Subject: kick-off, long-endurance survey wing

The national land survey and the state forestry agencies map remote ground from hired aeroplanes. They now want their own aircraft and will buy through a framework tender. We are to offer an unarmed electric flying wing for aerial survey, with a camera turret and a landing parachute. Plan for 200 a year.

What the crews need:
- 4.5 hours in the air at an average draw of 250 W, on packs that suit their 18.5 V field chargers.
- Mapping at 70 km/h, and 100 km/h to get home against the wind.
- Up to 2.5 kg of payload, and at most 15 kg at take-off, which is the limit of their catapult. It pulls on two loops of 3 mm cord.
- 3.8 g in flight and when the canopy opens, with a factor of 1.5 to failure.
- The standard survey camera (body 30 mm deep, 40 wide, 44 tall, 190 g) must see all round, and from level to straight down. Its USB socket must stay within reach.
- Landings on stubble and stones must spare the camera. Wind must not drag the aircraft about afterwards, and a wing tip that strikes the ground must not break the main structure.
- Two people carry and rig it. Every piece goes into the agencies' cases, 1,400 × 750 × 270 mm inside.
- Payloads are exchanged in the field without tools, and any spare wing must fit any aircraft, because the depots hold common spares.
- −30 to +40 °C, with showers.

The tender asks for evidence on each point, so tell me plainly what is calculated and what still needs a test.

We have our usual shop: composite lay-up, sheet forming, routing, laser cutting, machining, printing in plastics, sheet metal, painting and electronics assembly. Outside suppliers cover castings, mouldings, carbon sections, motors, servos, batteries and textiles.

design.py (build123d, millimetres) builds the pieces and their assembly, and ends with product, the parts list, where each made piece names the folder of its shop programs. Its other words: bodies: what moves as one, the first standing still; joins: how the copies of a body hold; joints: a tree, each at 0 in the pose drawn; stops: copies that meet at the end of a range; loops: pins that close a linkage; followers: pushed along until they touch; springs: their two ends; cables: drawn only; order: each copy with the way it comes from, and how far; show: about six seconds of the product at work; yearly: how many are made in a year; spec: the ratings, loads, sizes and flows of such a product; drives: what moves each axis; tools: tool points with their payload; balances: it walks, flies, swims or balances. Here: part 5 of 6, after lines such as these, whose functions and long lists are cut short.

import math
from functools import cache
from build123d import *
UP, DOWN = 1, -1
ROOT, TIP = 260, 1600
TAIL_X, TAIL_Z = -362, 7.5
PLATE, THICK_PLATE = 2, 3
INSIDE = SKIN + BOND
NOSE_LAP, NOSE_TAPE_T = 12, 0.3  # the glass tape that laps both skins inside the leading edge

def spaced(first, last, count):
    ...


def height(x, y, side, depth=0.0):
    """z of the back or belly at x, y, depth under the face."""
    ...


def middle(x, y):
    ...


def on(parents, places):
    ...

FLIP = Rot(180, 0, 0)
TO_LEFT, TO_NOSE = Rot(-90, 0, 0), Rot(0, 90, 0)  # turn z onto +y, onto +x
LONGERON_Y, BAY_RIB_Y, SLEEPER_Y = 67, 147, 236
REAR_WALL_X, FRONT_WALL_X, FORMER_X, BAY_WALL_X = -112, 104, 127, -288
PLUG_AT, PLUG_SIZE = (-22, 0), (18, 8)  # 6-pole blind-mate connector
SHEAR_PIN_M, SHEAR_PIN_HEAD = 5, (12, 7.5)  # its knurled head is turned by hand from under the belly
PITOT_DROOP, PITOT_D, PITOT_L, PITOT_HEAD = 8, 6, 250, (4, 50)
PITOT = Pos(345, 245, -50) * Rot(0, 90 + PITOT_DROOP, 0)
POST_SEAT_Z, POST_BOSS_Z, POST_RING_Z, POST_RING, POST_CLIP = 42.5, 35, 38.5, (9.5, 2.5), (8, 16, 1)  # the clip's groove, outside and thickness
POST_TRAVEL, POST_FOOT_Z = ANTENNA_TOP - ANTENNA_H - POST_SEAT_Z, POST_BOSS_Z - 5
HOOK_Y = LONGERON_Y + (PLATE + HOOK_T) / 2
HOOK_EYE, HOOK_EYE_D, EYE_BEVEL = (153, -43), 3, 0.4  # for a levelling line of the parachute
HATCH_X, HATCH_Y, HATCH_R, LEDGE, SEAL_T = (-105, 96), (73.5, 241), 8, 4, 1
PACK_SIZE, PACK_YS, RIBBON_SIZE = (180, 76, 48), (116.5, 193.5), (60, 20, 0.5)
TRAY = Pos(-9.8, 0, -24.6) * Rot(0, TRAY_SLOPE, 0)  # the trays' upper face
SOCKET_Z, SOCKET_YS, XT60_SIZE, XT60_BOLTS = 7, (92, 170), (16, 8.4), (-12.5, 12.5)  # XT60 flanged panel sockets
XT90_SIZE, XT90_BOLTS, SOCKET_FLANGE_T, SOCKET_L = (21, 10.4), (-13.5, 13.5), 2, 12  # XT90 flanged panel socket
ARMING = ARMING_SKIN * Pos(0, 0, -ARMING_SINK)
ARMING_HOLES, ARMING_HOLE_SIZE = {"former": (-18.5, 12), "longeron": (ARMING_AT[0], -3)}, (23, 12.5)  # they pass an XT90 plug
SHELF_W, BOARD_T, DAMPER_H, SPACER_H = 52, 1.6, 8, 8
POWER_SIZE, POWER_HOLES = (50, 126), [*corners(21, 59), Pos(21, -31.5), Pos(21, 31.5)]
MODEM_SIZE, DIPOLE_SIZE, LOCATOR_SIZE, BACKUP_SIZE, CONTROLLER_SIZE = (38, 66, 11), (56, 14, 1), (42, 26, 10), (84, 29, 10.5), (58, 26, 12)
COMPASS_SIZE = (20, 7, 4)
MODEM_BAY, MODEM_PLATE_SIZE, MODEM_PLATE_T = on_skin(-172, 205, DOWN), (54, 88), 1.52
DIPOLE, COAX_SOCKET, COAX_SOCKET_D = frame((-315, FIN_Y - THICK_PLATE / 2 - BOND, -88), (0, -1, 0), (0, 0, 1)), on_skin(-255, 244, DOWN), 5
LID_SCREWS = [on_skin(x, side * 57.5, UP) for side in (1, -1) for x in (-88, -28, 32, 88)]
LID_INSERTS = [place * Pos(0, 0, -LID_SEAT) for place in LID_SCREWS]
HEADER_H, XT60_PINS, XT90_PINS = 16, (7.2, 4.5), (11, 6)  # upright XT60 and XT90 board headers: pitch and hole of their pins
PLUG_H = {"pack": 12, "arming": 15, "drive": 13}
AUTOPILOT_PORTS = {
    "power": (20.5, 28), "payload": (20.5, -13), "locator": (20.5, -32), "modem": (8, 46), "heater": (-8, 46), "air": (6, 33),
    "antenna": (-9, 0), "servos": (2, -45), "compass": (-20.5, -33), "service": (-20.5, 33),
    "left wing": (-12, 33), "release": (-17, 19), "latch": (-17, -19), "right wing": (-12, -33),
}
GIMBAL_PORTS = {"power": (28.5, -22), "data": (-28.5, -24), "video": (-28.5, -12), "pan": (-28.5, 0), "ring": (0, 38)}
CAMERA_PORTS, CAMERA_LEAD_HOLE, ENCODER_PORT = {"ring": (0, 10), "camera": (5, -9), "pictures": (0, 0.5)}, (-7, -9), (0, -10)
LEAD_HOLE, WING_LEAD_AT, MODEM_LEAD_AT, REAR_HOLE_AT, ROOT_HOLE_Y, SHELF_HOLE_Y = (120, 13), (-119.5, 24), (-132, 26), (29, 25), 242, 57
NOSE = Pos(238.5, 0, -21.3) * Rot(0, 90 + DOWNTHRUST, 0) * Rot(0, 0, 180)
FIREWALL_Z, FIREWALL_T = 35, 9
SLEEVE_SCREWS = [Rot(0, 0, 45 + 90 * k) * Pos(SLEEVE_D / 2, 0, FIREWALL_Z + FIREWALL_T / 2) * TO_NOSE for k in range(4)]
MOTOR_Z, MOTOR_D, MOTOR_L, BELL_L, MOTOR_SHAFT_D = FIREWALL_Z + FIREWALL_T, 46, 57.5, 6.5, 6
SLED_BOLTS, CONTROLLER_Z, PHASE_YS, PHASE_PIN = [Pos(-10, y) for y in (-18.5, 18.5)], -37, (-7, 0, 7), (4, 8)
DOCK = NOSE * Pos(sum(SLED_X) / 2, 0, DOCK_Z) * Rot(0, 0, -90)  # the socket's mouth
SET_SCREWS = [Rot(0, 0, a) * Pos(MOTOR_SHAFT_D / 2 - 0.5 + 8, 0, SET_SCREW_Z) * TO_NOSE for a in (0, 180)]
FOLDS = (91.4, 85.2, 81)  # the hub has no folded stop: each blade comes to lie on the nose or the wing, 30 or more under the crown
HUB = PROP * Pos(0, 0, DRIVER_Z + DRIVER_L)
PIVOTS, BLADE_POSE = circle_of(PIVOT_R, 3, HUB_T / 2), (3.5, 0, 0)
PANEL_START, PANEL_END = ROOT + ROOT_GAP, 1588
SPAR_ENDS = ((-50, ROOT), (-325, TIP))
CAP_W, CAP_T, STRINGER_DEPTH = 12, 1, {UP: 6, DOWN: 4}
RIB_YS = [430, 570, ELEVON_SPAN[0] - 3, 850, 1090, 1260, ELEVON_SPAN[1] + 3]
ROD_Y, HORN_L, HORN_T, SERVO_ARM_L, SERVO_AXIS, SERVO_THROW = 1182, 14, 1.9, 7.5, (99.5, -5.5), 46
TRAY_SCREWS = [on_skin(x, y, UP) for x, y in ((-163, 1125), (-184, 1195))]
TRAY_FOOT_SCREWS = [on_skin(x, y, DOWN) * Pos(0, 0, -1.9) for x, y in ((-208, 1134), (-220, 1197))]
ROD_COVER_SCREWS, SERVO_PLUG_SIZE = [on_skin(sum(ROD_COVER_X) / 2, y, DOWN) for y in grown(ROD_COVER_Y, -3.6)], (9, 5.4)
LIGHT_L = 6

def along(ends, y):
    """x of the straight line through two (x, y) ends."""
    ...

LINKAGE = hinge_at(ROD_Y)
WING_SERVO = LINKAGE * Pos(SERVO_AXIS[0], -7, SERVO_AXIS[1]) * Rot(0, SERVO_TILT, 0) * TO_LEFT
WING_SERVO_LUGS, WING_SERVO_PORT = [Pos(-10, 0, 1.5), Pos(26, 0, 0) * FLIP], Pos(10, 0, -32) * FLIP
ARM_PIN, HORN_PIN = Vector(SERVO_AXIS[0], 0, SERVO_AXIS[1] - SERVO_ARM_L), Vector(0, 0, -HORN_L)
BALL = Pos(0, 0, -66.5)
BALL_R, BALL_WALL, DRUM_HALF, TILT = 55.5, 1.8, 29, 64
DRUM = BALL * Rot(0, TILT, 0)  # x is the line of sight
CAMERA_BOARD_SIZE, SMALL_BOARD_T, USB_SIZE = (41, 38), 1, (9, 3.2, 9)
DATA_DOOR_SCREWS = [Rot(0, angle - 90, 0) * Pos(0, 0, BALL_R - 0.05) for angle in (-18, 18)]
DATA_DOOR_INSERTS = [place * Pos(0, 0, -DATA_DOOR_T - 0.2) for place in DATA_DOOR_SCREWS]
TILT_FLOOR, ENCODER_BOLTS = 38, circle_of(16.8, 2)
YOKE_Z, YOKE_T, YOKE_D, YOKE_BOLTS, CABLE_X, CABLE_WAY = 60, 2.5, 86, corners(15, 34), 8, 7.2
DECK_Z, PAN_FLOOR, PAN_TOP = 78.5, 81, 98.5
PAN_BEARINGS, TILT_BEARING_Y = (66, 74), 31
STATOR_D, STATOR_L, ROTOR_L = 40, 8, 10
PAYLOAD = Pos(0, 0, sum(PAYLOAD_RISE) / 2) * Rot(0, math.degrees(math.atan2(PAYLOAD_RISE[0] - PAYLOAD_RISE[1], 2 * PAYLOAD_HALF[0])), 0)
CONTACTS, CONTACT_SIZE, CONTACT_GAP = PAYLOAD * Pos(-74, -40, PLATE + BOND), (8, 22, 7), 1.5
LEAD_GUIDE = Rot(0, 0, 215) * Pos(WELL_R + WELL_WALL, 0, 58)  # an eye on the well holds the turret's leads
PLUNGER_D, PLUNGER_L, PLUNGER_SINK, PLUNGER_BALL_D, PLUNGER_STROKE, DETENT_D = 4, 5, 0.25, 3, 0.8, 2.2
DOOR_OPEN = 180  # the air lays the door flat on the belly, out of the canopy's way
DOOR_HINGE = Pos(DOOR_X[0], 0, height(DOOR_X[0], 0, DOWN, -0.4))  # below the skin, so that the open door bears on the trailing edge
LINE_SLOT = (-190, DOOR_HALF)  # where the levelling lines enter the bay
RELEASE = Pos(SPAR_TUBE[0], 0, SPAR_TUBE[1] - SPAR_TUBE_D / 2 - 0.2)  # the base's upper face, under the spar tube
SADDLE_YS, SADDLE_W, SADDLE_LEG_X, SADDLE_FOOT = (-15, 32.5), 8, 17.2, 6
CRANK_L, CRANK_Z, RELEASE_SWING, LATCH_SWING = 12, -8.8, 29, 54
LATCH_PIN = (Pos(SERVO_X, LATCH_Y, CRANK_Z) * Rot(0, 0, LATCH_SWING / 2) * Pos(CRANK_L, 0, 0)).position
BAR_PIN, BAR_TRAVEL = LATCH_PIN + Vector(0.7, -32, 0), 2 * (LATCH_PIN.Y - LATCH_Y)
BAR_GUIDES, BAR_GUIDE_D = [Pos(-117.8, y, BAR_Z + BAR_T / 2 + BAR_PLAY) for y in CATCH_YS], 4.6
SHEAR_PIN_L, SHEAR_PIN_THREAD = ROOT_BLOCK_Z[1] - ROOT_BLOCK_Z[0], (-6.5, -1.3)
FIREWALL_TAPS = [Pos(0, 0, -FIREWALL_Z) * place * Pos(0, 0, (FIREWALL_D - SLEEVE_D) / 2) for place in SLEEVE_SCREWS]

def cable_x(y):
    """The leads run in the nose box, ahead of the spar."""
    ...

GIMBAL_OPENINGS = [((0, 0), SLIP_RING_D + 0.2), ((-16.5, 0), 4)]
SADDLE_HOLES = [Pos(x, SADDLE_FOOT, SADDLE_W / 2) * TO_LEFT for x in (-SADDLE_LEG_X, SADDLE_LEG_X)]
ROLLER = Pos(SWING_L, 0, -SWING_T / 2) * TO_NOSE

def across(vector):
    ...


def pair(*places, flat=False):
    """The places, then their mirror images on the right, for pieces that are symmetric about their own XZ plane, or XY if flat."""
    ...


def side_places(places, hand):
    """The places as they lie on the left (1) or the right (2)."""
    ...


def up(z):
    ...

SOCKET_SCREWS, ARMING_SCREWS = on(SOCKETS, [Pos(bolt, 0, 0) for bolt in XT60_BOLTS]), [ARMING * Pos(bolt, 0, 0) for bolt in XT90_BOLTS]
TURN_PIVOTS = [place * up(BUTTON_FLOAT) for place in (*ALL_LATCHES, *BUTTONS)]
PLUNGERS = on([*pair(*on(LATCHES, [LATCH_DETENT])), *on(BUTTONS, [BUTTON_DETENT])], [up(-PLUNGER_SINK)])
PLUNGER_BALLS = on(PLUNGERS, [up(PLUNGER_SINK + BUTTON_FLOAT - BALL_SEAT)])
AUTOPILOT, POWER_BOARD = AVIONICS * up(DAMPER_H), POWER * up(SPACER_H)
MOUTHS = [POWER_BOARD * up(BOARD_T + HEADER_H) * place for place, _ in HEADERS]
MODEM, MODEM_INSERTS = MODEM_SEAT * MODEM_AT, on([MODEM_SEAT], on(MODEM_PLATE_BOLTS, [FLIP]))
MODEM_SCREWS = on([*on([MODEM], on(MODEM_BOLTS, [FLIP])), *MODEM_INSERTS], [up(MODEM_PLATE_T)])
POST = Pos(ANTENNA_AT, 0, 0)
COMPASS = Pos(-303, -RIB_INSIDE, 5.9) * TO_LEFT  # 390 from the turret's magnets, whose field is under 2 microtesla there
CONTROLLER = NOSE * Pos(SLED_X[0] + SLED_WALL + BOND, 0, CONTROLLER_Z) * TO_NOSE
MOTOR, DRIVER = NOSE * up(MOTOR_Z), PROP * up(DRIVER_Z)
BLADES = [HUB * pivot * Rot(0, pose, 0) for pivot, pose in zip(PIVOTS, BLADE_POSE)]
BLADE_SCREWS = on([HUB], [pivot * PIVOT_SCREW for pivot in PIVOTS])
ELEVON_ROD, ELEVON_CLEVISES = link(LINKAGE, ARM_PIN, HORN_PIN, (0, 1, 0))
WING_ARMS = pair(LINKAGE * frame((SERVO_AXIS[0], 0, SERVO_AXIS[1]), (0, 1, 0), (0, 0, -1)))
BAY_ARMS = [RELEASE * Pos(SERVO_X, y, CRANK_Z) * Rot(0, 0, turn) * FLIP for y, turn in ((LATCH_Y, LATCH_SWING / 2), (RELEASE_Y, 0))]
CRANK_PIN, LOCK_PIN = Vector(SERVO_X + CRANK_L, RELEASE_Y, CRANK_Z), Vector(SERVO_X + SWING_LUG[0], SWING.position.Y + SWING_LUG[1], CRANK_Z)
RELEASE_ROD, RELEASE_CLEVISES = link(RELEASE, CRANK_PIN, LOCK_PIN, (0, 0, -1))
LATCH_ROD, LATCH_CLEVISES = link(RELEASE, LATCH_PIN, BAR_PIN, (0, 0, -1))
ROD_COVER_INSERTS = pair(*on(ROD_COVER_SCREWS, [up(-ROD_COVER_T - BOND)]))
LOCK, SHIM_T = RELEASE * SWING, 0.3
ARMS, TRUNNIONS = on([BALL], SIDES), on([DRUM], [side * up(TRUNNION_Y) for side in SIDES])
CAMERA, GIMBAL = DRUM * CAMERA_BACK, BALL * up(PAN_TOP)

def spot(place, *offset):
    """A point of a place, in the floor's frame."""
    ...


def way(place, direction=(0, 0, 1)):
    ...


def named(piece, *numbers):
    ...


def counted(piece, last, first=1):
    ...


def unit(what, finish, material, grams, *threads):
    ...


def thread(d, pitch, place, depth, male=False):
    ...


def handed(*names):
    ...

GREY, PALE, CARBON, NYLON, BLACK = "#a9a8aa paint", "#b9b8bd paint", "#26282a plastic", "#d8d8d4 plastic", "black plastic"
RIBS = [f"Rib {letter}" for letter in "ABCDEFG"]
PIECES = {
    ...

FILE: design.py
    **{
        name: unit(f"self-adhesive soft foam tape 3.5 x 1.5, 3 kPa at a third, for the {name.lower().removesuffix(' seal')}", "black foam", "foam", 1)
        for name in (*handed("hatch seal"), "Lid seal", "Door seal")
    },
    **{
        name: unit(f"pultruded carbon strip {CAP_W} x {CAP_T} for the {name.lower()}", CARBON, "carbon fibre", 25)
        for name in handed("upper cap", "lower cap")
    },
    **{
        name: unit(f"glass tape {2 * NOSE_LAP} x {NOSE_TAPE_T} in epoxy, as the {name.lower()}", "#d5d8c4 plastic", "glass fibre", grams)
        for kind, grams in (("nose tape", 17), ("centre tape", 3)) for name in handed(kind)
    },
    **{
        name: {**unit(f"aramid hinge tape 16 x 0.2 for the {name.split()[0].lower()} elevon", GREY, "fabric", 3), "flexible": True}
        for name in handed("hinge tape")
    },
}
PIECES["Shear pin"]["threads"] = [thread(SHEAR_PIN_M, 0.8, up(SHEAR_PIN_THREAD[1]), SHEAR_PIN_THREAD[1] - SHEAR_PIN_THREAD[0], male=True)]
PIECES["Saddle"]["threads"] = [thread(3, 0.5, place, SADDLE_FOOT) for place in SADDLE_HOLES]
PIECES["Firewall"]["threads"] = [
    *(thread(3, 0.5, place, 6.5) for place in FIREWALL_TAPS), *(thread(2.5, 0.45, bolt * FLIP, FIREWALL_T) for bolt in SLED_BOLTS)
]

# Copy 1 of a pair is the left one, copy 2 the right.
HANDS = {1: "Left", 2: "Right"}


def side_of(piece, hand, each):
    """The copies of one hand, where each hand has several."""
    return counted(piece, each * hand, each * (hand - 1) + 1)


def elevon_copies(n):
    return [
        f"{HANDS[n]} elevon top-1", f"{HANDS[n]} elevon bottom-1", f"Elevon web-{n}", f"Inner elevon rib-{n}", f"Outer elevon rib-{n}", f"Horn-{n}"
    ]


TURN_COPIES = counted("Hatch latch", 4) + counted("Turn button", 4)
HEADER_COPIES = [*counted("Pack header", 4), "Arming header-1", "Drive header-1"]
LEAD_PLUG_COPIES = [*counted("Pack lead plug", 4), "Arming lead plug-1", "Drive lead plug-1"]
BODIES = {
    "airframe": ["Lower shell-1"],
    "propeller": [
        "Motor can-1", "Motor bell-1", "Propeller driver-1", *counted("Set screw", 2), "Drive pin-1", "Hub-1", "Hub washer-1", "Propeller nut-1",
        *counted("Blade screw", 3), *counted("Blade nut", 3)
    ],
    **{f"blade {n}": [f"Blade-{n}"] for n in (1, 2, 3)},
    **{f"{hand.lower()} servo": [f"Wing servo output-{n}", f"Wing servo arm-{n}", f"Arm screw-{n}"] for n, hand in HANDS.items()},
    **{
        f"{hand.lower()} rod": [
            f"Elevon rod-{n}", f"Rod sleeve-{n}", *side_of("Rod nut", n, 2), *side_of("Clevis", n, 2), *side_of("Clevis pin", n, 2)
        ]
        for n, hand in HANDS.items()
    },
    **{f"{hand.lower()} elevon": elevon_copies(n) for n, hand in HANDS.items()},
    "yoke": [
        "Pan shaft-1", "Shaft liner-1", *counted("Bearing inner ring", 2), *named("Bearing outer ring", 3, 4), "Gimbal rotor-1", "Gimbal stator-2",
        "Pan spacer-1", "Pan nut-1", "Pan magnet-1", "Slip ring rotor-1",
        *counted("Yoke arm", 2), *counted("Yoke screw", 4), *counted("Tilt housing", 2), *counted("Tilt housing screw", 6), *counted("Side cover", 2),
        *counted("Cover insert", 8), *counted("Cover screw", 8),
        *counted("Stop screw", 4), "Encoder board-1", *counted("Encoder screw", 2),
    ],
    "drum": [
        "Front shell-1", "Rear shell-1", "Window-1", "Camera-1", "Camera plate-1", "Camera board-1", "USB socket-1", *counted("Camera screw", 4),
        *counted("Camera plate screw", 4), "Data door-1", *counted("Data door insert", 2), *counted("Data door screw", 2),
        "Drive trunnion-1", "Idle trunnion-1", "Tilt magnet-1", *counted("Trunnion screw", 8), *named("Bearing inner ring", 3, 4), "Gimbal rotor-2",
    ],
    "door": ["Parachute door-1", "Door rail-1", *counted("Door spar", 2)],
    "door latch": ["Bay servo output-1", "Latch arm-1", "Arm screw-3"],
    "latch rod": ["Latch rod-1", *named("Rod nut", 7, 8), *named("Clevis", 7, 8), *named("Clevis pin", 7, 8)],
    "latch bar": ["Latch bar-1"],
    "antenna post": ["Antenna post-1", "Antenna cap-1", "Satellite antenna-1", "Post clip-1"],
    "release crank": ["Bay servo output-2", "Release crank-1", "Arm screw-4"],
    "release rod": ["Release rod-1", *named("Rod nut", 5, 6), *named("Clevis", 5, 6), *named("Clevis pin", 5, 6)],
    "lock arm": ["Lock arm-1", "Roller inner ring-1", *counted("Roller shim", 2), "Roller screw-1"],
    "roller": ["Roller outer ring-1"],
    **{copy.lower().replace("-", " "): [copy] for copy in TURN_COPIES},
    **{f"detent {n}": [f"Plunger ball-{n}"] for n in range(1, 9)},
}


def joined(how, first, *others):
    return [[other, first, how] for other in others]

def panel_joins(n):
    hand = HANDS[n]
    top, bottom, spar, root = f"{hand} upper skin-1", f"{hand} lower skin-1", f"Spar-{n}", f"Panel root rib-{n}"
    ribs = [f"{rib}-{n}" for rib in RIBS]
    caps, stringers = [f"{hand} upper cap-1", f"{hand} lower cap-1"], [f"Front stringer-{n}", f"Rear stringer-{n}"]
    framing = [root, f"Rear web-{n}", f"Dowel rib-{n}", *ribs, f"{hand} tip-1", f"{hand} nose tape-1", f"{hand} servo frame-1"]
    elevon = elevon_copies(n)
    return [
        *joined("glue", top, *framing, caps[0], *stringers, bottom, f"{hand} hinge tape-1"),
        *joined("glue", bottom, *framing, caps[1], f"Lower stringer-{n}"),
        *joined("glue", spar, *caps, root, *ribs, f"{hand} servo frame-1"),
        *joined("glue", root, f"Joiner sleeve-{n}", f"Dowel-{n}", f"Retaining tongue-{n}", f"Wing plug-{n}"),
        *joined("glue", f"Joiner sleeve-{n}", *ribs[:2]), [f"Dowel-{n}", f"Dowel rib-{n}", "glue"], [f"{hand} light-1", f"{hand} tip-1", "glue"],
        *joined("glue", elevon[0], *elevon[1:], f"{hand} hinge tape-1"), *joined("glue", elevon[1], *elevon[2:]),
        [f"Rod sleeve-{n}", f"Elevon rod-{n}", "glue"],
        [f"Wing servo arm-{n}", f"Wing servo output-{n}", "press"],  # on a spline, under its screw
        [f"Servo plug-{n}", f"Wing servo-{n}", "press"],  # it latches in its socket
        *joined("press", f"{hand} servo tray-1", *side_of("Rod cover insert", n, 2)),  # knurled inserts, set in hot
    ]


def centre_joins(n):
    hand, rib = HANDS[n], f"Root rib-{n}"
    framing = [rib, f"Longeron-{n}", f"Bay rib-{n}", f"Front bulkhead-{n}", f"{hand} centre tape-1"]
    return [
        *joined("glue", "Lower shell-1", *framing, f"Sleeper-{n}", f"Bumper-{n}", f"Antenna socket-{n}"),
        *joined("glue", "Upper shell-1", *framing, f"{hand} hatch frame-1"),
        *joined("glue", rib, "Spar tube-1", "Dowel tube-1", f"Fin nut plate-{n}", f"Root block-{n}", f"Wing socket-{n}"),
        *joined("glue", "Rear bulkhead-1", rib, f"Longeron-{n}", f"Bay rib-{n}"), *joined("glue", f"Front bulkhead-{n}", rib, f"Longeron-{n}"),
        *joined("glue", f"Bay rib-{n}", "Bay wall-1", "Door frame-1"),
        *joined("glue", f"Longeron-{n}", "Dowel tube-1", "Shelf-1", "Shelf-2", f"Battery tray-{n}", "Nose former-1", "Lid frame-1"),
        *joined("glue", f"Sleeper-{n}", f"Battery tray-{n}", "Rear bulkhead-1", f"Front bulkhead-{n}"),
        [f"Bay rib-{n}", "Spar tube-1", "glue"], [f"Saddle-{n}", "Spar tube-1", "glue"], [f"Modem antenna-{n}", f"Fin-{n}", "glue"],
        [f"Battery pad-{n}", "Rear bulkhead-1", "glue"], [f"Battery stop-{n}", f"Battery tray-{n}", "glue"],
        [f"Root insert-{n}", f"Root block-{n}", "press"],  # a knurled insert, set in hot
        *joined("glue", f"{hand} hatch frame-1", f"{hand} hatch seal-1", *side_of("Plunger", n, 2)),
        *joined("tie", f"Battery strap-{n}", f"Battery tray-{n}", *side_of("Battery", n, 2)),  # closed by hook and loop
        *joined("glue", f"{hand} hatch-1", f"{hand} hatch tongue-1", f"Hatch rib-{n}", f"Rear crush pad-{n}", f"Front crush pad-{n}"),
        [f"Hatch rib-{n}", f"{hand} hatch tongue-1", "glue"],
    ]


JOINS = [
    *centre_joins(1), *centre_joins(2), *panel_joins(1), *panel_joins(2),
    *joined("glue", "Lower shell-1", "Rear bulkhead-1", "Nose former-1", "Bay wall-1", "Payload frame-1", "Door frame-1", "Nose stub-1"),
    *joined("glue", "Lower shell-1", "Upper shell-1", "Arming well-1", "Air outlet-1", "Modem hood-1", "Pitot-1"),
    *joined("glue", "Payload frame-1", *counted("Plunger", 8, 5), *counted("Payload dowel", 2), "Payload pins-1"),
    ["Payload pads-1", "Payload plate-1", "glue"], ["Lid seal-1", "Lid frame-1", "glue"],
    *joined("glue", "Upper shell-1", "Rear bulkhead-1", "Nose former-1", "Bay wall-1", "Lid frame-1", "Nose stub-1"),
    *joined("glue", "Nose stub-1", "Nose former-1", "Nose sleeve-1", "Air outlet-1"),
    *joined("glue", "Antenna post-1", "Antenna cap-1", "Satellite antenna-1"), ["Post clip-1", "Antenna post-1", "snap"],
    ["Pitot-1", "Front bulkhead-1", "glue"], ["Compass-1", "Root rib-2", "glue"],
    *[[f"Pull ribbon-{n}", f"Battery-{n}", "glue"] for n in (1, 2, 3, 4)],
    # These three sit on self-adhesive hook-and-loop pads and pull off for exchange
    *joined("glue", "Longeron-2", "Locator-1", "Backup battery-1"), ["Motor controller-1", "Sled-1", "glue"],
    *joined("solder", "Power board-1", *HEADER_COPIES), ["USB socket-1", "Camera board-1", "solder"],
    # The plugs hold by their sprung contacts and are pulled by hand
    ["Arming plug-1", "Arming socket-1", "press"], *[[f"Battery plug-{n}", f"Power socket-{n}", "press"] for n in (1, 2, 3, 4)],
    *[[plug, header, "press"] for plug, header in zip(LEAD_PLUG_COPIES, HEADER_COPIES)],
    *[[f"Antenna plug-{n}", f"Antenna socket-{n}", "press"] for n in HANDS], *joined("press", "Motor controller-1", *counted("Phase plug", 3)),
    *[[f"Clevis pin-{n}", f"Clevis-{n}", "snap"] for n in range(1, 9)],
    ["Motor lead bush-1", "Firewall-1", "glue"], ["Drive pin-1", "Propeller driver-1", "press"],
    *joined("glue", "Door rail-1", "Parachute door-1", *counted("Door spar", 2)),
    *joined("glue", "Door frame-1", "Door pin-1", "Door seal-1", "Rear bulkhead-1"),
    # The arms sit on splines, under their screws
    ["Latch arm-1", "Bay servo output-1", "press"], ["Release crank-1", "Bay servo output-2", "press"],
    # Outer rings, stators, rotors and the upper pan bearing's inner ring are set with retaining compound.
    *joined("glue", "Pan housing-1", *counted("Bearing outer ring", 2)),
    ["Bearing inner ring-1", "Pan shaft-1", "press"], ["Bearing inner ring-2", "Pan shaft-1", "glue"],
    ["Bearing outer ring-3", "Tilt housing-1", "glue"], ["Bearing outer ring-4", "Tilt housing-2", "glue"],
    ["Bearing inner ring-3", "Drive trunnion-1", "press"], ["Bearing inner ring-4", "Idle trunnion-1", "press"],
    ["Gimbal stator-1", "Pan housing-1", "glue"], ["Gimbal stator-2", "Tilt housing-1", "glue"], ["Gimbal rotor-2", "Drive trunnion-1", "glue"],
    *joined("glue", "Pan shaft-1", "Gimbal rotor-1", "Pan magnet-1", "Slip ring rotor-1", "Shaft liner-1"),
    ["Slip ring body-1", "Gimbal board-1", "glue"], ["Tilt magnet-1", "Idle trunnion-1", "glue"], ["Window-1", "Front shell-1", "glue"],
    # Knurled inserts, set in hot
    *[join for n in HANDS for join in joined("press", f"Yoke arm-{n}", *side_of("Cover insert", n, 4))],
    *joined("press", "Lid frame-1", *counted("Lid insert", 8)), *joined("press", "Rear shell-1", *counted("Data door insert", 2)),
    *joined("press", "Modem hood-1", *counted("Modem insert", 4)),
]


def hinge(name, on_body, moves, place, direction=(0, 0, 1), **more):
    return {"name": name, "type": "hinge", "on": on_body, "moves": moves, "at": spot(place), "axis": way(place, direction), **more}


LINKAGES = dict(zip(HANDS, pair(LINKAGE)))
JOINTS = [
    hinge("propeller", "airframe", "propeller", MOTOR),
    *[
        hinge(f"fold {n}", "propeller", f"blade {n}", blade, (0, 1, 0), range=[-pose, fold - pose], holds_by="load")
        for n, (blade, pose, fold) in enumerate(zip(BLADES, BLADE_POSE, FOLDS), 1)
    ],
    hinge("pan", "airframe", "yoke", BALL * up(PAN_BEARINGS[1])),
    hinge("tilt", "yoke", "drum", BALL, (0, 1, 0), range=[-TILT, 90 - TILT]),
    hinge("door latch", "airframe", "door latch", BAY_ARMS[0], range=[0, LATCH_SWING]),
    hinge("latch rod", "door latch", "latch rod", RELEASE * Pos(LATCH_PIN)),
    {**hinge("latch bar", "airframe", "latch bar", BAR_GUIDES[0], (0, -1, 0), range=[0, round(BAR_TRAVEL, 1)]), "type": "slide"},
    hinge("door", "airframe", "door", DOOR_HINGE, (0, 1, 0), range=[0, DOOR_OPEN], after={"door latch": LATCH_SWING}),
    {
        **hinge("antenna post", "airframe", "antenna post", POST * up(POST_RING_Z), range=[-POST_TRAVEL, 0]), "type": "slide",
        "holds_by": ["Post ring-1", "Antenna post-1"]
    },
    hinge("release", "airframe", "release crank", BAY_ARMS[1], (0, 0, -1), range=[0, RELEASE_SWING]),
    hinge("release rod", "release crank", "release rod", RELEASE * Pos(CRANK_PIN)),
    hinge("lock arm", "airframe", "lock arm", LOCK),
    hinge("roller", "lock arm", "roller", LOCK * ROLLER * up(2)),
    *[
        hinge(
            name := copy.lower().replace("-", " "), "airframe", name, place, holds_by=[f"Plunger ball-{n}", copy],
            **({"range": [0, 90]} if "button" in name else {})
        )
        for n, (copy, place) in enumerate(zip(TURN_COPIES, TURN_PIVOTS), 1)
    ],
    *[
        {**hinge(f"detent {n}", "airframe", f"detent {n}", place, range=[-PLUNGER_STROKE, 0]), "type": "slide"}
        for n, place in enumerate(PLUNGER_BALLS, 1)
    ],
]
FOLLOWERS = [{"joint": f"detent {n}", "between": [f"Plunger ball-{n}", copy], "toward": 1} for n, copy in enumerate(TURN_COPIES, 1)]
LOOPS = [
    {"between": ["release rod", "lock arm"], "at": spot(RELEASE * Pos(LOCK_PIN)), "axis": [0, 0, 1]},
    {"between": ["latch rod", "latch bar"], "at": spot(RELEASE * Pos(BAR_PIN)), "axis": [0, 0, 1]},
]
for n, hand in HANDS.items():
    side, linkage = hand.lower(), LINKAGES[n]
    JOINTS += [
        hinge(
            f"{side} servo", "airframe", f"{side} servo", linkage * Pos(SERVO_AXIS[0], 0, SERVO_AXIS[1]), (0, 1, 0), range=[-SERVO_THROW, SERVO_THROW]
        ),
        hinge(f"{side} rod", f"{side} servo", f"{side} rod", linkage * Pos(ARM_PIN), (0, 1, 0)),
        hinge(f"{side} elevon", "airframe", f"{side} elevon", linkage, (0, 1, 0), flexes=f"{hand} hinge tape-1"),
    ]
    LOOPS.append({"between": [f"{side} rod", f"{side} elevon"], "at": spot(linkage * Pos(HORN_PIN)), "axis": way(linkage, (0, 1, 0))})

BLADE_RESTS = "Nose sleeve-1", "Lower shell-1", "Lower shell-1"
STOPS = [
    *[
        {"joint": f"fold {n}", "at": angle - pose, "between": [f"Blade-{n}", copy]}
        for n, (pose, fold, rest) in enumerate(zip(BLADE_POSE, FOLDS, BLADE_RESTS), 1) for angle, copy in ((0, "Hub-1"), (fold, rest))
    ],
    {"joint": "antenna post", "at": 0, "between": ["Post clip-1", "Lid-1"]},
    {"joint": "antenna post", "at": -POST_TRAVEL, "between": ["Antenna post-1", "Lid-1"]},
    {"joint": "door", "at": 0, "between": ["Parachute door-1", "Door frame-1"]},
    {"joint": "door", "at": DOOR_OPEN, "between": ["Parachute door-1", "Lower shell-1"]},
    *[{"joint": f"turn button {n}", "at": angle, "between": [f"Turn button-{n}", "Payload frame-1"]} for n in (1, 2, 3, 4) for angle in (0, 90)],
]
DRIVES = [
    {"joint": "propeller", "by": ["Motor stator-1", "Motor bell-1"], "rated": 1.0, "peak": 1.5, "speed": 42000},
    *[
        {"joint": f"{hand.lower()} servo", "by": [f"Wing servo-{n}", f"Wing servo output-{n}"], "rated": 0.4, "peak": 1.0, "speed": 400}
        for n, hand in HANDS.items()
    ],
    *[
        {"joint": joint, "by": [f"Gimbal stator-{n}", f"Gimbal rotor-{n}"], "rated": 0.1, "peak": 0.1, "speed": 120}
        for n, joint in ((1, "pan"), (2, "tilt"))
    ],
    *[
        {"joint": joint, "by": [f"Bay servo-{n}", f"Bay servo output-{n}"], "rated": 0.2, "peak": 0.45, "speed": 400}
        for n, joint in ((1, "door latch"), (2, "release"))
    ],
]

ABOVE, BELOW, AHEAD, ASTERN, PORT, STARBOARD = [0, 0, 1], [0, 0, -1], [1, 0, 0], [-1, 0, 0], [0, 1, 0], [0, -1, 0]
OUT, IN, THRUST = {1: PORT, 2: STARBOARD}, {1: STARBOARD, 2: PORT}, way(NOSE)


def put(names, source=None, travel=40, **more):
    return {"put": [names] if isinstance(names, str) else names, **({"from": source, "travel": travel} if source else {}), **more}


def group(name, steps, source=None, travel=40, **more):
    """Builds a group aside and puts it in."""
    return [{"group": name, "steps": steps}, put(f"@{name}", source, travel, **more)]


def each(piece, places, travel=20, first=1):
    """Screws and pins, each down its own axis."""
    return [put(f"{piece}-{n}", way(place), travel) for n, place in enumerate(places, first)]


def against(direction):
    return [-value for value in direction]


def rod_steps(name, rod, first, place, *sleeve, **way_in):
    ends = [put(f"{piece}-{n}", side, 15) for n, side in ((first, way(place)), (first + 1, against(way(place)))) for piece in ("Rod nut", "Clevis")]
    return group(name, [put(rod), *(put(copy, way(place), 90) for copy in sleeve), *ends], **way_in)


def bearing(n):
    return [f"Bearing inner ring-{n}", f"Bearing outer ring-{n}"]


def panel_steps(n):
    """The panel is closed before its servo goes in, the way that it is changed."""
    hand, linkage, axis = HANDS[n], LINKAGES[n], way(WING_ARMS[n - 1])
    elevon, outboard, rod = elevon_copies(n), way(linkage, OUT[n]), pair(ELEVON_ROD)[n - 1]
    root = [put(f"Panel root rib-{n}"), put(f"Retaining tongue-{n}", OUT[n]), put(f"Wing plug-{n}", OUT[n])]
    servo = [put([f"Wing servo-{n}", f"Wing servo output-{n}"]), put(f"Wing servo arm-{n}", axis, 10), put(f"Arm screw-{n}", axis, 10)]
    tray = [
        put(f"{hand} servo tray-1"), *each("Rod cover insert", ROD_COVER_INSERTS[2 * n - 2:2 * n], 10, 2 * n - 1),
        *group(f"servo {n}", servo, way(pair(WING_SERVO * TO_LEFT.inverse())[n - 1])),
        *each("Wing servo screw", side_places(on([WING_SERVO], WING_SERVO_LUGS), n), 7, 2 * n - 1), put(f"Servo plug-{n}", against(axis), 8)
    ]
    astern = [[-7 * value for value in way(rod)], [0, 0, 0.9], [-130 * value for value in way(rod)]]
    control = [put(elevon[0]), put(elevon[2], BELOW), put(elevon[3:], BELOW), put(elevon[1], BELOW, path=[[-14, 0, -2.5], [0, 0, -30]])]
    return [
        put(f"Spar-{n}"), put([f"{rib}-{n}" for rib in RIBS], ABOVE, 80), put(f"Rear web-{n}", ASTERN), *group(f"root {n}", root, IN[n]),
        put(f"Joiner sleeve-{n}", IN[n], 345), put(f"Dowel-{n}", IN[n], 90), put(f"Dowel rib-{n}", OUT[n]),
        put([f"{hand} upper cap-1", f"Front stringer-{n}", f"Rear stringer-{n}"], ABOVE),
        put(f"{hand} upper skin-1", ABOVE, 80), put(f"{hand} tip-1", BELOW), put(f"{hand} light-1", ASTERN), put(f"{hand} servo frame-1", BELOW),
        put([f"{hand} lower cap-1", f"{hand} nose tape-1", f"Lower stringer-{n}"], BELOW), put(f"{hand} lower skin-1", BELOW, 60),
        *group(f"tray {n}", tray, BELOW), *each("Tray screw", side_places([*TRAY_SCREWS, *TRAY_FOOT_SCREWS], n), first=4 * n - 3),
        *rod_steps(f"rod {n}", f"Elevon rod-{n}", 2 * n - 1, rod, f"Rod sleeve-{n}", path=astern),
        put(f"Clevis pin-{2 * n - 1}", path=[[5 * value for value in outboard], [3.5, 0, 0], [0, 0, -20]]),
        put(f"{hand} rod cover-1", BELOW, 15), *each("Rod cover screw", side_places(ROD_COVER_SCREWS, n), first=2 * n - 1),
        *group(f"elevon {n}", control, path=[[12 * value for value in way(linkage, ASTERN)], [-80, 0, 0]]), put(f"{hand} hinge tape-1", ABOVE),
        put(f"Clevis pin-{2 * n}", outboard, 8),
    ]


def arm_steps(n):
    housing = [put(f"Tilt housing-{n}"), put(bearing(n + 2), IN[n], 10)]
    arm = [put(f"Yoke arm-{n}"), put(side_of("Cover insert", n, 4), OUT[n], 10), *group(f"housing {n}", housing, OUT[n])]
    return group(f"arm {n}", [*arm, put(side_of("Tilt housing screw", n, 3), OUT[n], 20)], OUT[n])


def shelf_steps(n, pillars, *board):
    screws = range(4 * n - 3, 4 * n - 3 + len(pillars))
    steps = [put(f"Shelf-{n}"), put(pillars, ABOVE), put(named("Shelf screw", *screws), BELOW), *board, put(named("Board screw", *screws), ABOVE)]
    return group(f"shelf {n}", steps, STARBOARD)


def side_steps(n):
    """Each plate goes onto the tabs of those that stand."""
    holder = group(f"root block {n}", [put(f"Root block-{n}"), put(f"Root insert-{n}", BELOW)], IN[n])
    fittings = [*holder, put([f"Fin nut plate-{n}", f"Wing socket-{n}"], IN[n])]
    bulkhead = [
        put(f"Front bulkhead-{n}"), put(side_of("Power socket", n, 2), ASTERN), put(side_of("Socket screw", n, 4), ASTERN),
        put(side_of("Socket nut", n, 4), AHEAD)
    ]
    return [
        put(f"Battery tray-{n}", OUT[n]), put(f"Battery stop-{n}", ABOVE), put(f"Sleeper-{n}", OUT[n]), *group(f"bulkhead {n}", bulkhead, OUT[n], 200),
        put(f"Battery pad-{n}", AHEAD, 15), *group(f"root rib {n}", [put(f"Root rib-{n}"), *fittings], OUT[n]),
    ]


def plunger_steps(*numbers):
    return [put([f"Plunger-{n}", f"Plunger ball-{n}"], way(PLUNGERS[n - 1]), 10) for n in numbers]


SIGHT, PLATE_UP = way(DRUM, (1, 0, 0)), way(PAYLOAD)
RELEASE_STEPS = [
    put("Release base-1"), put("Bridle plate-1", BELOW), put("Keeper-1", BELOW), put(counted("Keeper screw", 2), BELOW),
    put(counted("Saddle", 2), ABOVE), put(counted("Saddle screw", 4), BELOW), put("Pivot washer-1", BELOW),
    *group(
        "lock",
        [
            put("Lock arm-1"), put("Roller shim-1", AHEAD), put(["Roller inner ring-1", "Roller outer ring-1"], AHEAD), put("Roller shim-2", AHEAD),
            put("Roller screw-1", AHEAD)
        ],
        BELOW
    ),
    put("Pivot screw-1", BELOW), put("Pivot nut-1", ABOVE), put("Arm stop-1", BELOW),
    *[put([f"Bay servo-{n}", f"Bay servo output-{n}"], ABOVE) for n in (1, 2)], put(counted("Bay servo screw", 4), ABOVE),
    put(["Latch arm-1", "Release crank-1"], BELOW), put(named("Arm screw", 3, 4), BELOW),
    *rod_steps("release link", "Release rod-1", 5, RELEASE_ROD, source=AHEAD), *rod_steps("latch link", "Latch rod-1", 7, LATCH_ROD, source=AHEAD),
    put(counted("Clevis pin", 7, 5), BELOW, 8),
]
DOOR_STEPS = [
    put("Door rail-1"), put("Door spar-1", AHEAD), put("Door spar-2", ABOVE), put("Door frame-1", ABOVE), put("Door seal-1", BELOW),
    put("Door spring-1", ABOVE), put("Door pin-1", PORT, 105), put("Latch bar-1", path=[[0, -BAR_TRAVEL, 0], [0, 0, 20]]),
    put(counted("Bar washer", 2), ABOVE), put(counted("Bar screw", 2), ABOVE),
]
MOTOR_STEPS = [
    put(["Motor stator-1", "Motor can-1", "Motor bell-1"]), put("Firewall-1", against(THRUST)), put(counted("Motor screw", 4), against(THRUST)),
    put("Motor lead bush-1", against(THRUST)),
    *group("sled", [
        put("Sled-1"), put("Drive plug-1", against(THRUST)), put(named("Dock screw", 3, 4), against(THRUST)),
        put("Motor controller-1", way(CONTROLLER)), put(counted("Phase plug", 3), THRUST, 15),
    ], against(THRUST)),
    put(counted("Sled screw", 2), against(THRUST), 15),
]
TURRET_STEPS = [
    put("Rear shell-1"), *each("Data door insert", on([DRUM], DATA_DOOR_INSERTS), 10),
    *group(
        "camera",
        [
            put("Camera-1"), put("Camera plate-1", against(SIGHT)),
            *group("camera board", [put("Camera board-1"), put("USB socket-1", against(SIGHT))], against(SIGHT)),
            put(counted("Camera screw", 4), against(SIGHT))
        ],
        SIGHT, 70
    ),
    put(counted("Camera plate screw", 4), SIGHT, 60), put("Front shell-1", SIGHT, 70), put("Window-1", SIGHT),
    put("Drive trunnion-1", PORT), put("Idle trunnion-1", STARBOARD), put("Tilt magnet-1", STARBOARD),
    *[put(side_of("Trunnion screw", n, 4), OUT[n]) for n in HANDS],
    put("Data door-1", against(SIGHT)), *each("Data door screw", on([DRUM], DATA_DOOR_SCREWS)),
    *arm_steps(1), *arm_steps(2),
    # The lower pan bearing is pressed on by its inner ring, with the shaft's yoke plate flat on the anvil.
    *group("pan shaft", [put("Pan shaft-1"), put(bearing(1), ABOVE)], ABOVE), put("Shaft liner-1", ABOVE), put(counted("Yoke screw", 4), ABOVE),
    # The slip ring's crimped leads are threaded singly, and housed last; the camera's are plugged through the data door, with the drum level.
    put(["Slip ring body-1", "Slip ring rotor-1"], ABOVE),
    put(["Gimbal stator-2", "Gimbal rotor-2"], PORT), put("Encoder board-1", STARBOARD), put(counted("Encoder screw", 2), STARBOARD),
    *[
        step
        for n in HANDS
        for step in (put(side_of("Stop screw", n, 2), OUT[n]), put(f"Side cover-{n}", OUT[n]), put(side_of("Cover screw", n, 4), OUT[n]))
    ],
    put("Pan spacer-1", ABOVE),
    *group("turret base", [
        put("Turret well-1"), put("Payload plate-1", against(PLATE_UP)), put("Turret ring-1", against(PLATE_UP)),
        put(counted("Well screw", 6), against(PLATE_UP)), put("Payload pads-1", PLATE_UP),
        put("Pan housing-1", ABOVE), put(counted("Pan housing screw", 4), ABOVE),
    ], ABOVE, 90),
    put(bearing(2), ABOVE),
    put(["Gimbal stator-1", "Gimbal rotor-1"], ABOVE), put("Pan nut-1", ABOVE), put("Pan magnet-1", ABOVE), put("Gimbal board-1", ABOVE),
    put(counted("Gimbal board screw", 4), ABOVE),
]
ORDER = [
    put("Longeron-1"), *shelf_steps(1, counted("Damper", 4), put("Autopilot board-1", ABOVE)),
    *shelf_steps(2, counted("Spacer", len(POWER_HOLES)), *group("power board", [put("Power board-1"), put(HEADER_COPIES, ABOVE)], ABOVE)),
    put("Nose former-1", STARBOARD), put("Longeron-2", STARBOARD), put("Rear bulkhead-1", ASTERN),
    *group("bay", [put("Bay rib-1"), put("Bay wall-1", STARBOARD), put("Bay rib-2", STARBOARD)], ASTERN),
    *[
        step
        for n in HANDS
        for step in (put(f"Launch hook-{n}", OUT[n]), put(side_of("Hook screw", n, 2), OUT[n]), put(side_of("Hook nut", n, 2), IN[n], 15))
    ],
    put(["Backup battery-1", "Locator-1"], ABOVE),
    *side_steps(1), *side_steps(2), put("Compass-1", ABOVE), put("Dowel tube-1", PORT, 520),
    *group("belly", [
        put("Lower shell-1"), put(["Payload frame-1", "Arming well-1", "Air outlet-1", "Modem hood-1"], ABOVE), *plunger_steps(5, 6, 7, 8),
        *each("Modem insert", MODEM_INSERTS, 10), *each("Antenna socket", on(pair(COAX_SOCKET), [FLIP])), put("Payload pins-1", against(PLATE_UP)),
        put(counted("Payload dowel", 2), against(PLATE_UP), 10), put("Arming socket-1", way(ARMING)), *each("Arming screw", ARMING_SCREWS),
        *group("hinged door", DOOR_STEPS, ABOVE)
    ], BELOW, 80),
    *group("release", RELEASE_STEPS, path=[[0, 8, 0], [0, 0, 70]]), put("Clevis pin-8", BELOW, 8), put("Parachute door-1", BELOW),
    put("Parachute-1", ABOVE, 70),  # the soft canopy is packed through the open door before each flight
    put("Spar tube-1", PORT, 520), put(["Left centre tape-1", "Right centre tape-1"], ABOVE),
    *group("back", [
        put("Upper shell-1"), put(["Left hatch frame-1", "Right hatch frame-1", "Lid frame-1"], BELOW),
        put(["Left hatch seal-1", "Right hatch seal-1", "Lid seal-1"], ABOVE), *each("Lid insert", LID_INSERTS, 10), *plunger_steps(1, 2, 3, 4),
    ], ABOVE, 90),
    put("Pitot-1", way(PITOT), PITOT_L),
    *group("nose", [put("Nose stub-1"), put("Drive socket-1", THRUST, 140), put(counted("Dock screw", 2), THRUST, 140)], AHEAD, 90),
    put("Nose sleeve-1", THRUST), *group("motor", MOTOR_STEPS, THRUST, 200),
    *each("Sleeve screw", on([NOSE], SLEEVE_SCREWS)),
    *group("turret", TURRET_STEPS, path=[[-3 * value for value in PLATE_UP], [0, 0, -100]]),
    *group("modem", [put("Modem plate-1"), put("Modem-1", way(MODEM)), *each("Modem screw", MODEM_SCREWS[:4])], way(MODEM_BAY)),
    *each("Modem screw", MODEM_SCREWS[4:], first=5),
    # The harness is soldered on the bench; all its leads are plugged through the open back.
    put(LEAD_PLUG_COPIES, ABOVE, 60),
    *group("lid", [
        put("Lid-1"), put("Post ring-1", ABOVE, 15), put("Antenna post-1", ABOVE), put("Post clip-1", ASTERN, 15),
        put("Satellite antenna-1", ABOVE), put("Antenna cap-1", ABOVE)
    ], ABOVE),
    *each("Lid screw", LID_SCREWS),
    *[step for n in HANDS for step in (
        *group(f"fin {n}", [put(f"Fin-{n}"), put(f"Modem antenna-{n}", IN[n])], OUT[n]), put(side_of("Fin screw", n, 2), OUT[n]),
        put(f"Antenna plug-{n}", way(pair(COAX_SOCKET)[n - 1])), put(f"Bumper-{n}", OUT[n]), put(f"Joiner-{n}", OUT[n], 270),
        *group(f"{HANDS[n].lower()} panel", panel_steps(n), OUT[n], 350), put(f"Shear pin-{n}", BELOW),
        put(side_of("Battery plug", n, 2), path=[[-20, 0, 0], [0, 0, 60]]),
        *[step for k in (2 * n - 1, 2 * n) for step in group(f"pack {k}", [put(f"Battery-{k}"), put(f"Pull ribbon-{k}", AHEAD, 70)], ABOVE, 80)],
        put(f"Battery strap-{n}", in_place="threaded"),
    )],
    *[step for n, hand in HANDS.items() for step in group(
        f"hatch {n}",
        [put(f"{hand} hatch-1"), put(f"{hand} hatch tongue-1", BELOW), put([f"Hatch rib-{n}", f"Rear crush pad-{n}", f"Front crush pad-{n}"], BELOW)],
        turn={"at": spot(Pos(0, HATCH_Y[0] * OUT[n][1], height(0, HATCH_Y[0], UP))), "axis": [OUT[n][1], 0, 0], "angle": 4.5},
        path=[[0, 3.6 * OUT[n][1], -0.1], [0, 0, 40]],
    )],
    *each("Latch bush", TURN_PIVOTS), *[put(copy, way(place), 20) for copy, place in zip(TURN_COPIES, TURN_PIVOTS)],
    *each("Friction ring", TURN_PIVOTS), *each("Latch washer", TURN_PIVOTS), *each("Latch screw", TURN_PIVOTS),
    put("Propeller driver-1", THRUST), *each("Set screw", on([DRIVER], SET_SCREWS)), put("Drive pin-1", THRUST),
    *group("propeller", [
        put("Hub-1"), *[put(f"Blade-{n}", way(HUB * pivot, (1, 0, 0))) for n, pivot in enumerate(PIVOTS, 1)],
        *each("Blade screw", BLADE_SCREWS), *each("Blade nut", on(BLADE_SCREWS, [FLIP]), 8),
    ], THRUST),
    put("Hub washer-1", THRUST), put("Propeller nut-1", THRUST), put("Arming plug-1", way(ARMING)),
]
SHOW = [
    {"move": {"propeller": 720, "left servo": 35, "right servo": -35}, "seconds": 1, "steady": True},
    {"move": {"propeller": 1440, "left servo": -35, "right servo": 35, "pan": -90, "tilt": -50}, "seconds": 1.2, "steady": True},
    {"move": {"propeller": 2160, "left servo": 0, "right servo": 0, "pan": 110, "tilt": 26}, "seconds": 1.4, "steady": True},
    {
        "move": {
            **{f"fold {n}": fold - pose for n, (fold, pose) in enumerate(zip(FOLDS, BLADE_POSE), 1)},
            "left servo": 40, "right servo": 40, "pan": 0, "tilt": 0, "door latch": LATCH_SWING
        },
        "seconds": 1
    },
    {"move": {"door": DOOR_OPEN}, "seconds": 0.8},
    {"move": {"release": RELEASE_SWING}, "seconds": 0.6},
]


def cable(d, finish, *corners, bend=4):
    """A lead through its corners, each rounded to bend diameters; a corner is a point of the airframe, or (body, point)."""
    bodies, points = zip(
        *(
            (corner[0], Vector(corner[1])) if isinstance(corner, tuple) and isinstance(corner[0], str) else ("airframe", Vector(corner))
            for corner in corners
        )
    )
    legs = [second - first for first, second in zip(points, points[1:])]
    wants = [0, *(bend * d * math.tan(math.radians(first.get_angle(second)) / 2) for first, second in zip(legs, legs[1:])), 0]
    shares = [min(1, (leg.length - 0.2) / max(first + second, 1e-6)) for leg, first, second in zip(legs, wants, wants[1:])]
    backs = [want * min(shares[max(k - 1, 0):k + 1]) for k, want in enumerate(wants)]
    stops = [
        (bodies[k + end], points[k + end] + leg.normalized() * backs[k + end] * (1 - 2 * end), leg.normalized())
        for k, leg in enumerate(legs) for end in (0, 1)
    ]
    return {
        "d": d, "finish": f"{finish} rubber",
        "through": [[body, spot(Pos(point)), [round(value, 4) for value in heading]] for body, point, heading in stops]
    }


def at(place, *points, body=None):
    spots = [(place * Pos(*point)).position for point in points]
    return [(body, point) for point in spots] if body else spots


def port(board, xy, level):
    """A plug on a board, and the corner above it at which its lead turns."""
    foot = (board * Pos(*xy, BOARD_T)).position
    return [foot, Vector(foot.X, foot.Y, level)]


def sided(n, points):
    return [Vector(point) if n == 1 else across(Vector(point)) for point in points]


POLES = (("red", 1), ("black", -1))


def pack_cables(n, k):
    """A pack's own leads, long enough to be plugged in before it is lowered, and the harness from its socket to the power board."""
    y, plug = SOCKET_YS[k], MOUTHS[k].position
    leads = []
    for colour, pole in POLES:
        face, x = at(TRAY, (PACK_SIZE[0] / 2, y - 8 - 1.6 * pole, 18))[0], 96.5 + 1.6 * pole
        loop = [face, (x, face.Y, face.Z), (x, y + 62, face.Z), (x, y + 62, SOCKET_Z), (x, y + XT60_SIZE[0] / 2, SOCKET_Z)]
        leads.append(cable(2.8, colour, *sided(n, loop)))
        lane, level = 123.4 + 1.1 * pole, 7.5 + 3 * k - 1.3 * pole
        run = [
            (FRONT_WALL_X + 9, y + 3.6 * pole, SOCKET_Z), (lane + 0.4, y + 3.6 * pole, SOCKET_Z), (lane, LONGERON_Y + 8, level),
            (lane, plug.Y + 1.6 * pole, level), (plug.X + XT60_SIZE[0] / 2, plug.Y + 1.6 * pole, level)
        ]
        leads.append(cable(2.8, colour, *sided(n, run[:2] + run[3 - k:])))
    return leads


def arming_cable(d, pole, rise, *onward):
    """From the arming socket through the longeron and over the duct, to its plug or onward."""
    (x, low), (y, high), aside = ARMING_HOLES["longeron"], ARMING_HOLES["former"], 2.6 * pole
    start = at(ARMING, (5.5 * pole, 0, -SOCKET_L))[0]
    run = [(x + aside, start.Y, low + rise), (x + aside, 56, low + rise), (x + aside, 30, high + rise), (x + aside, y - aside, high + rise)]
    return cable(d, "red", start, *run, *(onward or [(MOUTHS[4].position.X + XT90_SIZE[1] / 2, y - aside, high)]), bend=3)


def drive_cables(colour, pole):
    """From the board's plug, in a loop that lets it be pulled, under the dowel tube to the drive socket; and from the sled's plug to the controller."""
    pin = pole * XT90_PINS[0] / 2
    (top, over), back = at(MOUTHS[5], (pin, 0, PLUG_H["drive"]), (pin, 0, PLUG_H["drive"] + 13)), at(DOCK, (-pin, 0, -SOCKET_L), (-pin, 0, -28))
    sled = *at(DOCK, (-pin, 0, PLUG_H["drive"])), *at(CONTROLLER, (CONTROLLER_SIZE[0] / 2, pin, 4))
    return cable(4, colour, top, over, (back[1].X, back[1].Y - 6, over.Z), *back[::-1], bend=3), cable(4, colour, *sled)


def phase_cable(socket, across_motor):
    plug = at(CONTROLLER * socket, (0, 0, 9), (0, 0, 15))
    return cable(3.2, "black", *plug, *at(NOSE, (*across_motor, 28), (*across_motor, MOTOR_Z + max(0, 1.2 * (-18 - across_motor[0])))))

def wing_cables(n):
    hand, (x, z) = HANDS[n].lower(), WING_LEAD_AT
    foot, turn = port(AUTOPILOT, AUTOPILOT_PORTS["left wing"], REAR_HOLE_AT[1])
    root = [
        foot, turn, (x, turn.Y, z), (x, 180, z), (x, ROOT_HOLE_Y - 2, middle(REAR_WALL_X, ROOT_HOLE_Y)), (PLUG_AT[0], 236, PLUG_AT[1]),
        (PLUG_AT[0], ROOT - 12, PLUG_AT[1])
    ]
    holes = [Vector(cable_x(y), y, middle(cable_x(y), y)) for y in RIB_YS]
    start = [(PLUG_AT[0], ROOT + 10, PLUG_AT[1]), (PLUG_AT[0], ROOT + 40, PLUG_AT[1])]
    beside, channel = Vector(0, 0, 1.9), Vector(cable_x(TIP), PANEL_END + 6, middle(cable_x(TIP), TIP))
    past_servo = [(along(SPAR_ENDS, y) + 7, y, middle(along(SPAR_ENDS, y), y) + 3) for y in (1150, 1215)]
    tip = [(channel.X, PANEL_END - 20, channel.Z), channel, (TAIL_X + LIGHT_L, channel.Y, middle(TAIL_X + LIGHT_L, TIP))]
    loop = at(WING_SERVO * WING_SERVO_PORT, (4, 0, 36), (4, 5, 5), (22, 3, 5), (22, -4, 24), (0, 0, 24), (0, 0, 5))  # lets the tray drop by 50
    return [
        cable(3, "black", *sided(n, root)),
        cable(2.4, "black", *sided(n, [*start, *holes[:5], *loop]), bend=3.2),
        cable(0.8, "white", *sided(n, [*(Vector(point) + beside for point in (*start, *holes[:5])), *past_servo, *holes[5:], *tip])),
    ]


def bay_cable(name, servo):
    foot, turn = port(AUTOPILOT, AUTOPILOT_PORTS[name], REAR_HOLE_AT[1] + 3)
    top = at(RELEASE * servo, (-12, 0, -19))[0]
    return cable(1.8, "black", foot, turn, (-126, math.copysign(REAR_HOLE_AT[0], turn.Y), turn.Z), (top.X, top.Y, turn.Z), top)


def pitot_cable(d, colour, plug, rise):
    x, y, z = at(PITOT, (0, 0, -PITOT_L))[0]
    x -= 11.5
    run = [
        *at(PITOT, (0, 0, -PITOT_L)), (x, y, z + 1.6), (x, y - 20, z + rise), (x, 73, z + rise), (48, 73, 13 + rise), (12, 60, 19 + rise),
        (-50, 60, 29 + rise)
    ]
    return cable(d, colour, *run, *port(AUTOPILOT, plug, 29 + rise)[::-1])


def modem_cable(d, colour, y, *onward):
    """From the modem's front, in a loop behind the spar tube that lets the plate come out."""
    start, turn = at(MODEM, (MODEM_SIZE[0] / 2, y, MODEM_SIZE[2] / 2), (MODEM_SIZE[0] / 2 + 7.5, y, MODEM_SIZE[2] / 2))
    return cable(d, colour, start, turn, (turn.X, turn.Y, 22), *onward, bend=3.5)


def past_bay_rib(aside, rise, *ys):
    return [(MODEM_LEAD_AT[0] + aside, y, MODEM_LEAD_AT[1] + rise) for y in ys]


def antenna_cables(n):
    """From the modem to the socket in the belly, and from its plug down the fin."""
    inside = sided(n, at(COAX_SOCKET, (0, 0, -14), (0, 0, -INSIDE - 4)))
    run = [(-200, 238, 14)] if n == 1 else [*past_bay_rib(0, -1.8, 165, -165), (-200, -205, 14)]
    fin = [*at(COAX_SOCKET, (0, 0, 9), (0, 0, 17)), *at(DIPOLE, (62, 38, 1), (42, 0, 1), (DIPOLE_SIZE[0] / 2, 0, 1))]
    return modem_cable(1.8, "grey", (24, 12)[n - 1], *run, *inside), cable(1.8, "grey", *sided(n, fin))


def turret_lead(d, colour, name, aside, level, *over):
    """From the gimbal board down the well, through its eye, to the pads on the plate."""
    down = at(BALL * LEAD_GUIDE, (2, aside, level - BALL.position.Z - LEAD_GUIDE.position.Z), (2, aside, -13))
    pads = at(CONTACTS, (CONTACT_SIZE[0] / 2 + 9, -2 * aside, 4), (CONTACT_SIZE[0] / 2, -2 * aside, 4))
    return cable(d, colour, *port(GIMBAL, GIMBAL_PORTS[name], level), *over, *down, *pads, bend=3.5)


def from_pins(side, aside, reach):
    """A lead's start at one end of the block of spring pins."""
    level = 1.5 * CONTACT_SIZE[2] + CONTACT_GAP - 1
    return at(CONTACTS, *((aside, side * y, level) for y in (CONTACT_SIZE[1] / 2, reach)))


def compass_cable():
    (x, z), (foot, turn) = WING_LEAD_AT, port(AUTOPILOT, AUTOPILOT_PORTS["compass"], WING_LEAD_AT[1] - 2.4)
    ends = at(COMPASS, (6, 0, 11), (6, 0, COMPASS_SIZE[2]))
    return cable(1.2, "black", foot, turn, (x, turn.Y, turn.Z), (x, -165, turn.Z), (-145, -180, turn.Z), (-230, -240, 8), *ends)


def yoke_run(n, x):
    """From the slip ring down the pan shaft, out under the yoke and through an arm to the rim of its housing."""
    lane = CABLE_X + x
    return at(ARMS[n - 1], (x, -79.1, 1), (x, -57.8, 1), (lane, -57.8, 26), (lane, -57.8, 34.7), (lane, -37, 34.7), (x + 4, -23, 47.4), body="yoke")


def pan_phase(y):
    x, plug = GIMBAL_OPENINGS[1][0][0], GIMBAL_PORTS["pan"]
    return cable(0.9, "black", *at(BALL, (x, y, PAN_FLOOR + STATOR_L), (x, y, PAN_TOP + 9)), *port(GIMBAL, (plug[0], plug[1] + y), 41)[::-1])


def camera_lead(colour, x):
    """One of the camera's eight wires; the hollow trunnion takes the tilt as twist."""
    aside, plug = x - 1.2, CAMERA_PORTS["ring"]
    inside = at(DRUM, (0, 22, aside), (-27, 22, aside), body="drum") + at(
        CAMERA, (aside, plug[1], 13), (aside, plug[1], PLATE + SMALL_BOARD_T), body="drum"
    )
    return cable(0.5, colour, *yoke_run(1, x), *at(ARMS[0], (aside, 0, 52), body="yoke"), *inside)


def encoder_lead(colour, x):
    return cable(0.7, colour, *yoke_run(2, x), *at(ARMS[1], (x, ENCODER_PORT[1], 49), (x, ENCODER_PORT[1], TILT_FLOOR + SMALL_BOARD_T), body="yoke"))


def levelling_line(n):
    """Tied to the launch hook's eye and held to the belly by tear-away tape; it enters the bay beside the door."""
    (front, level), (rear, edge) = HOOK_EYE, LINE_SLOT
    plan = [(front, HOOK_Y + 14), (125, 110), *((x, edge + 6) for x in spaced(85, rear + 8, 9)), (rear, edge + 2)]
    belly, inside = [(x, y, height(x, y, DOWN, -1.2)) for x, y in plan], height(rear, edge, DOWN, 4)
    ends = [(front, HOOK_Y, level), (front, HOOK_Y + 4, level)], [(rear, edge + 2, inside), (rear, BAY_RIB_Y - PLATE / 2, inside)]
    return cable(1.5, "grey", *sided(n, [*ends[0], *belly, *ends[1]]), bend=1)


def joining(first, second, level, *between):
    return [*port(*first, level), *between, *port(*second, level)[::-1]]
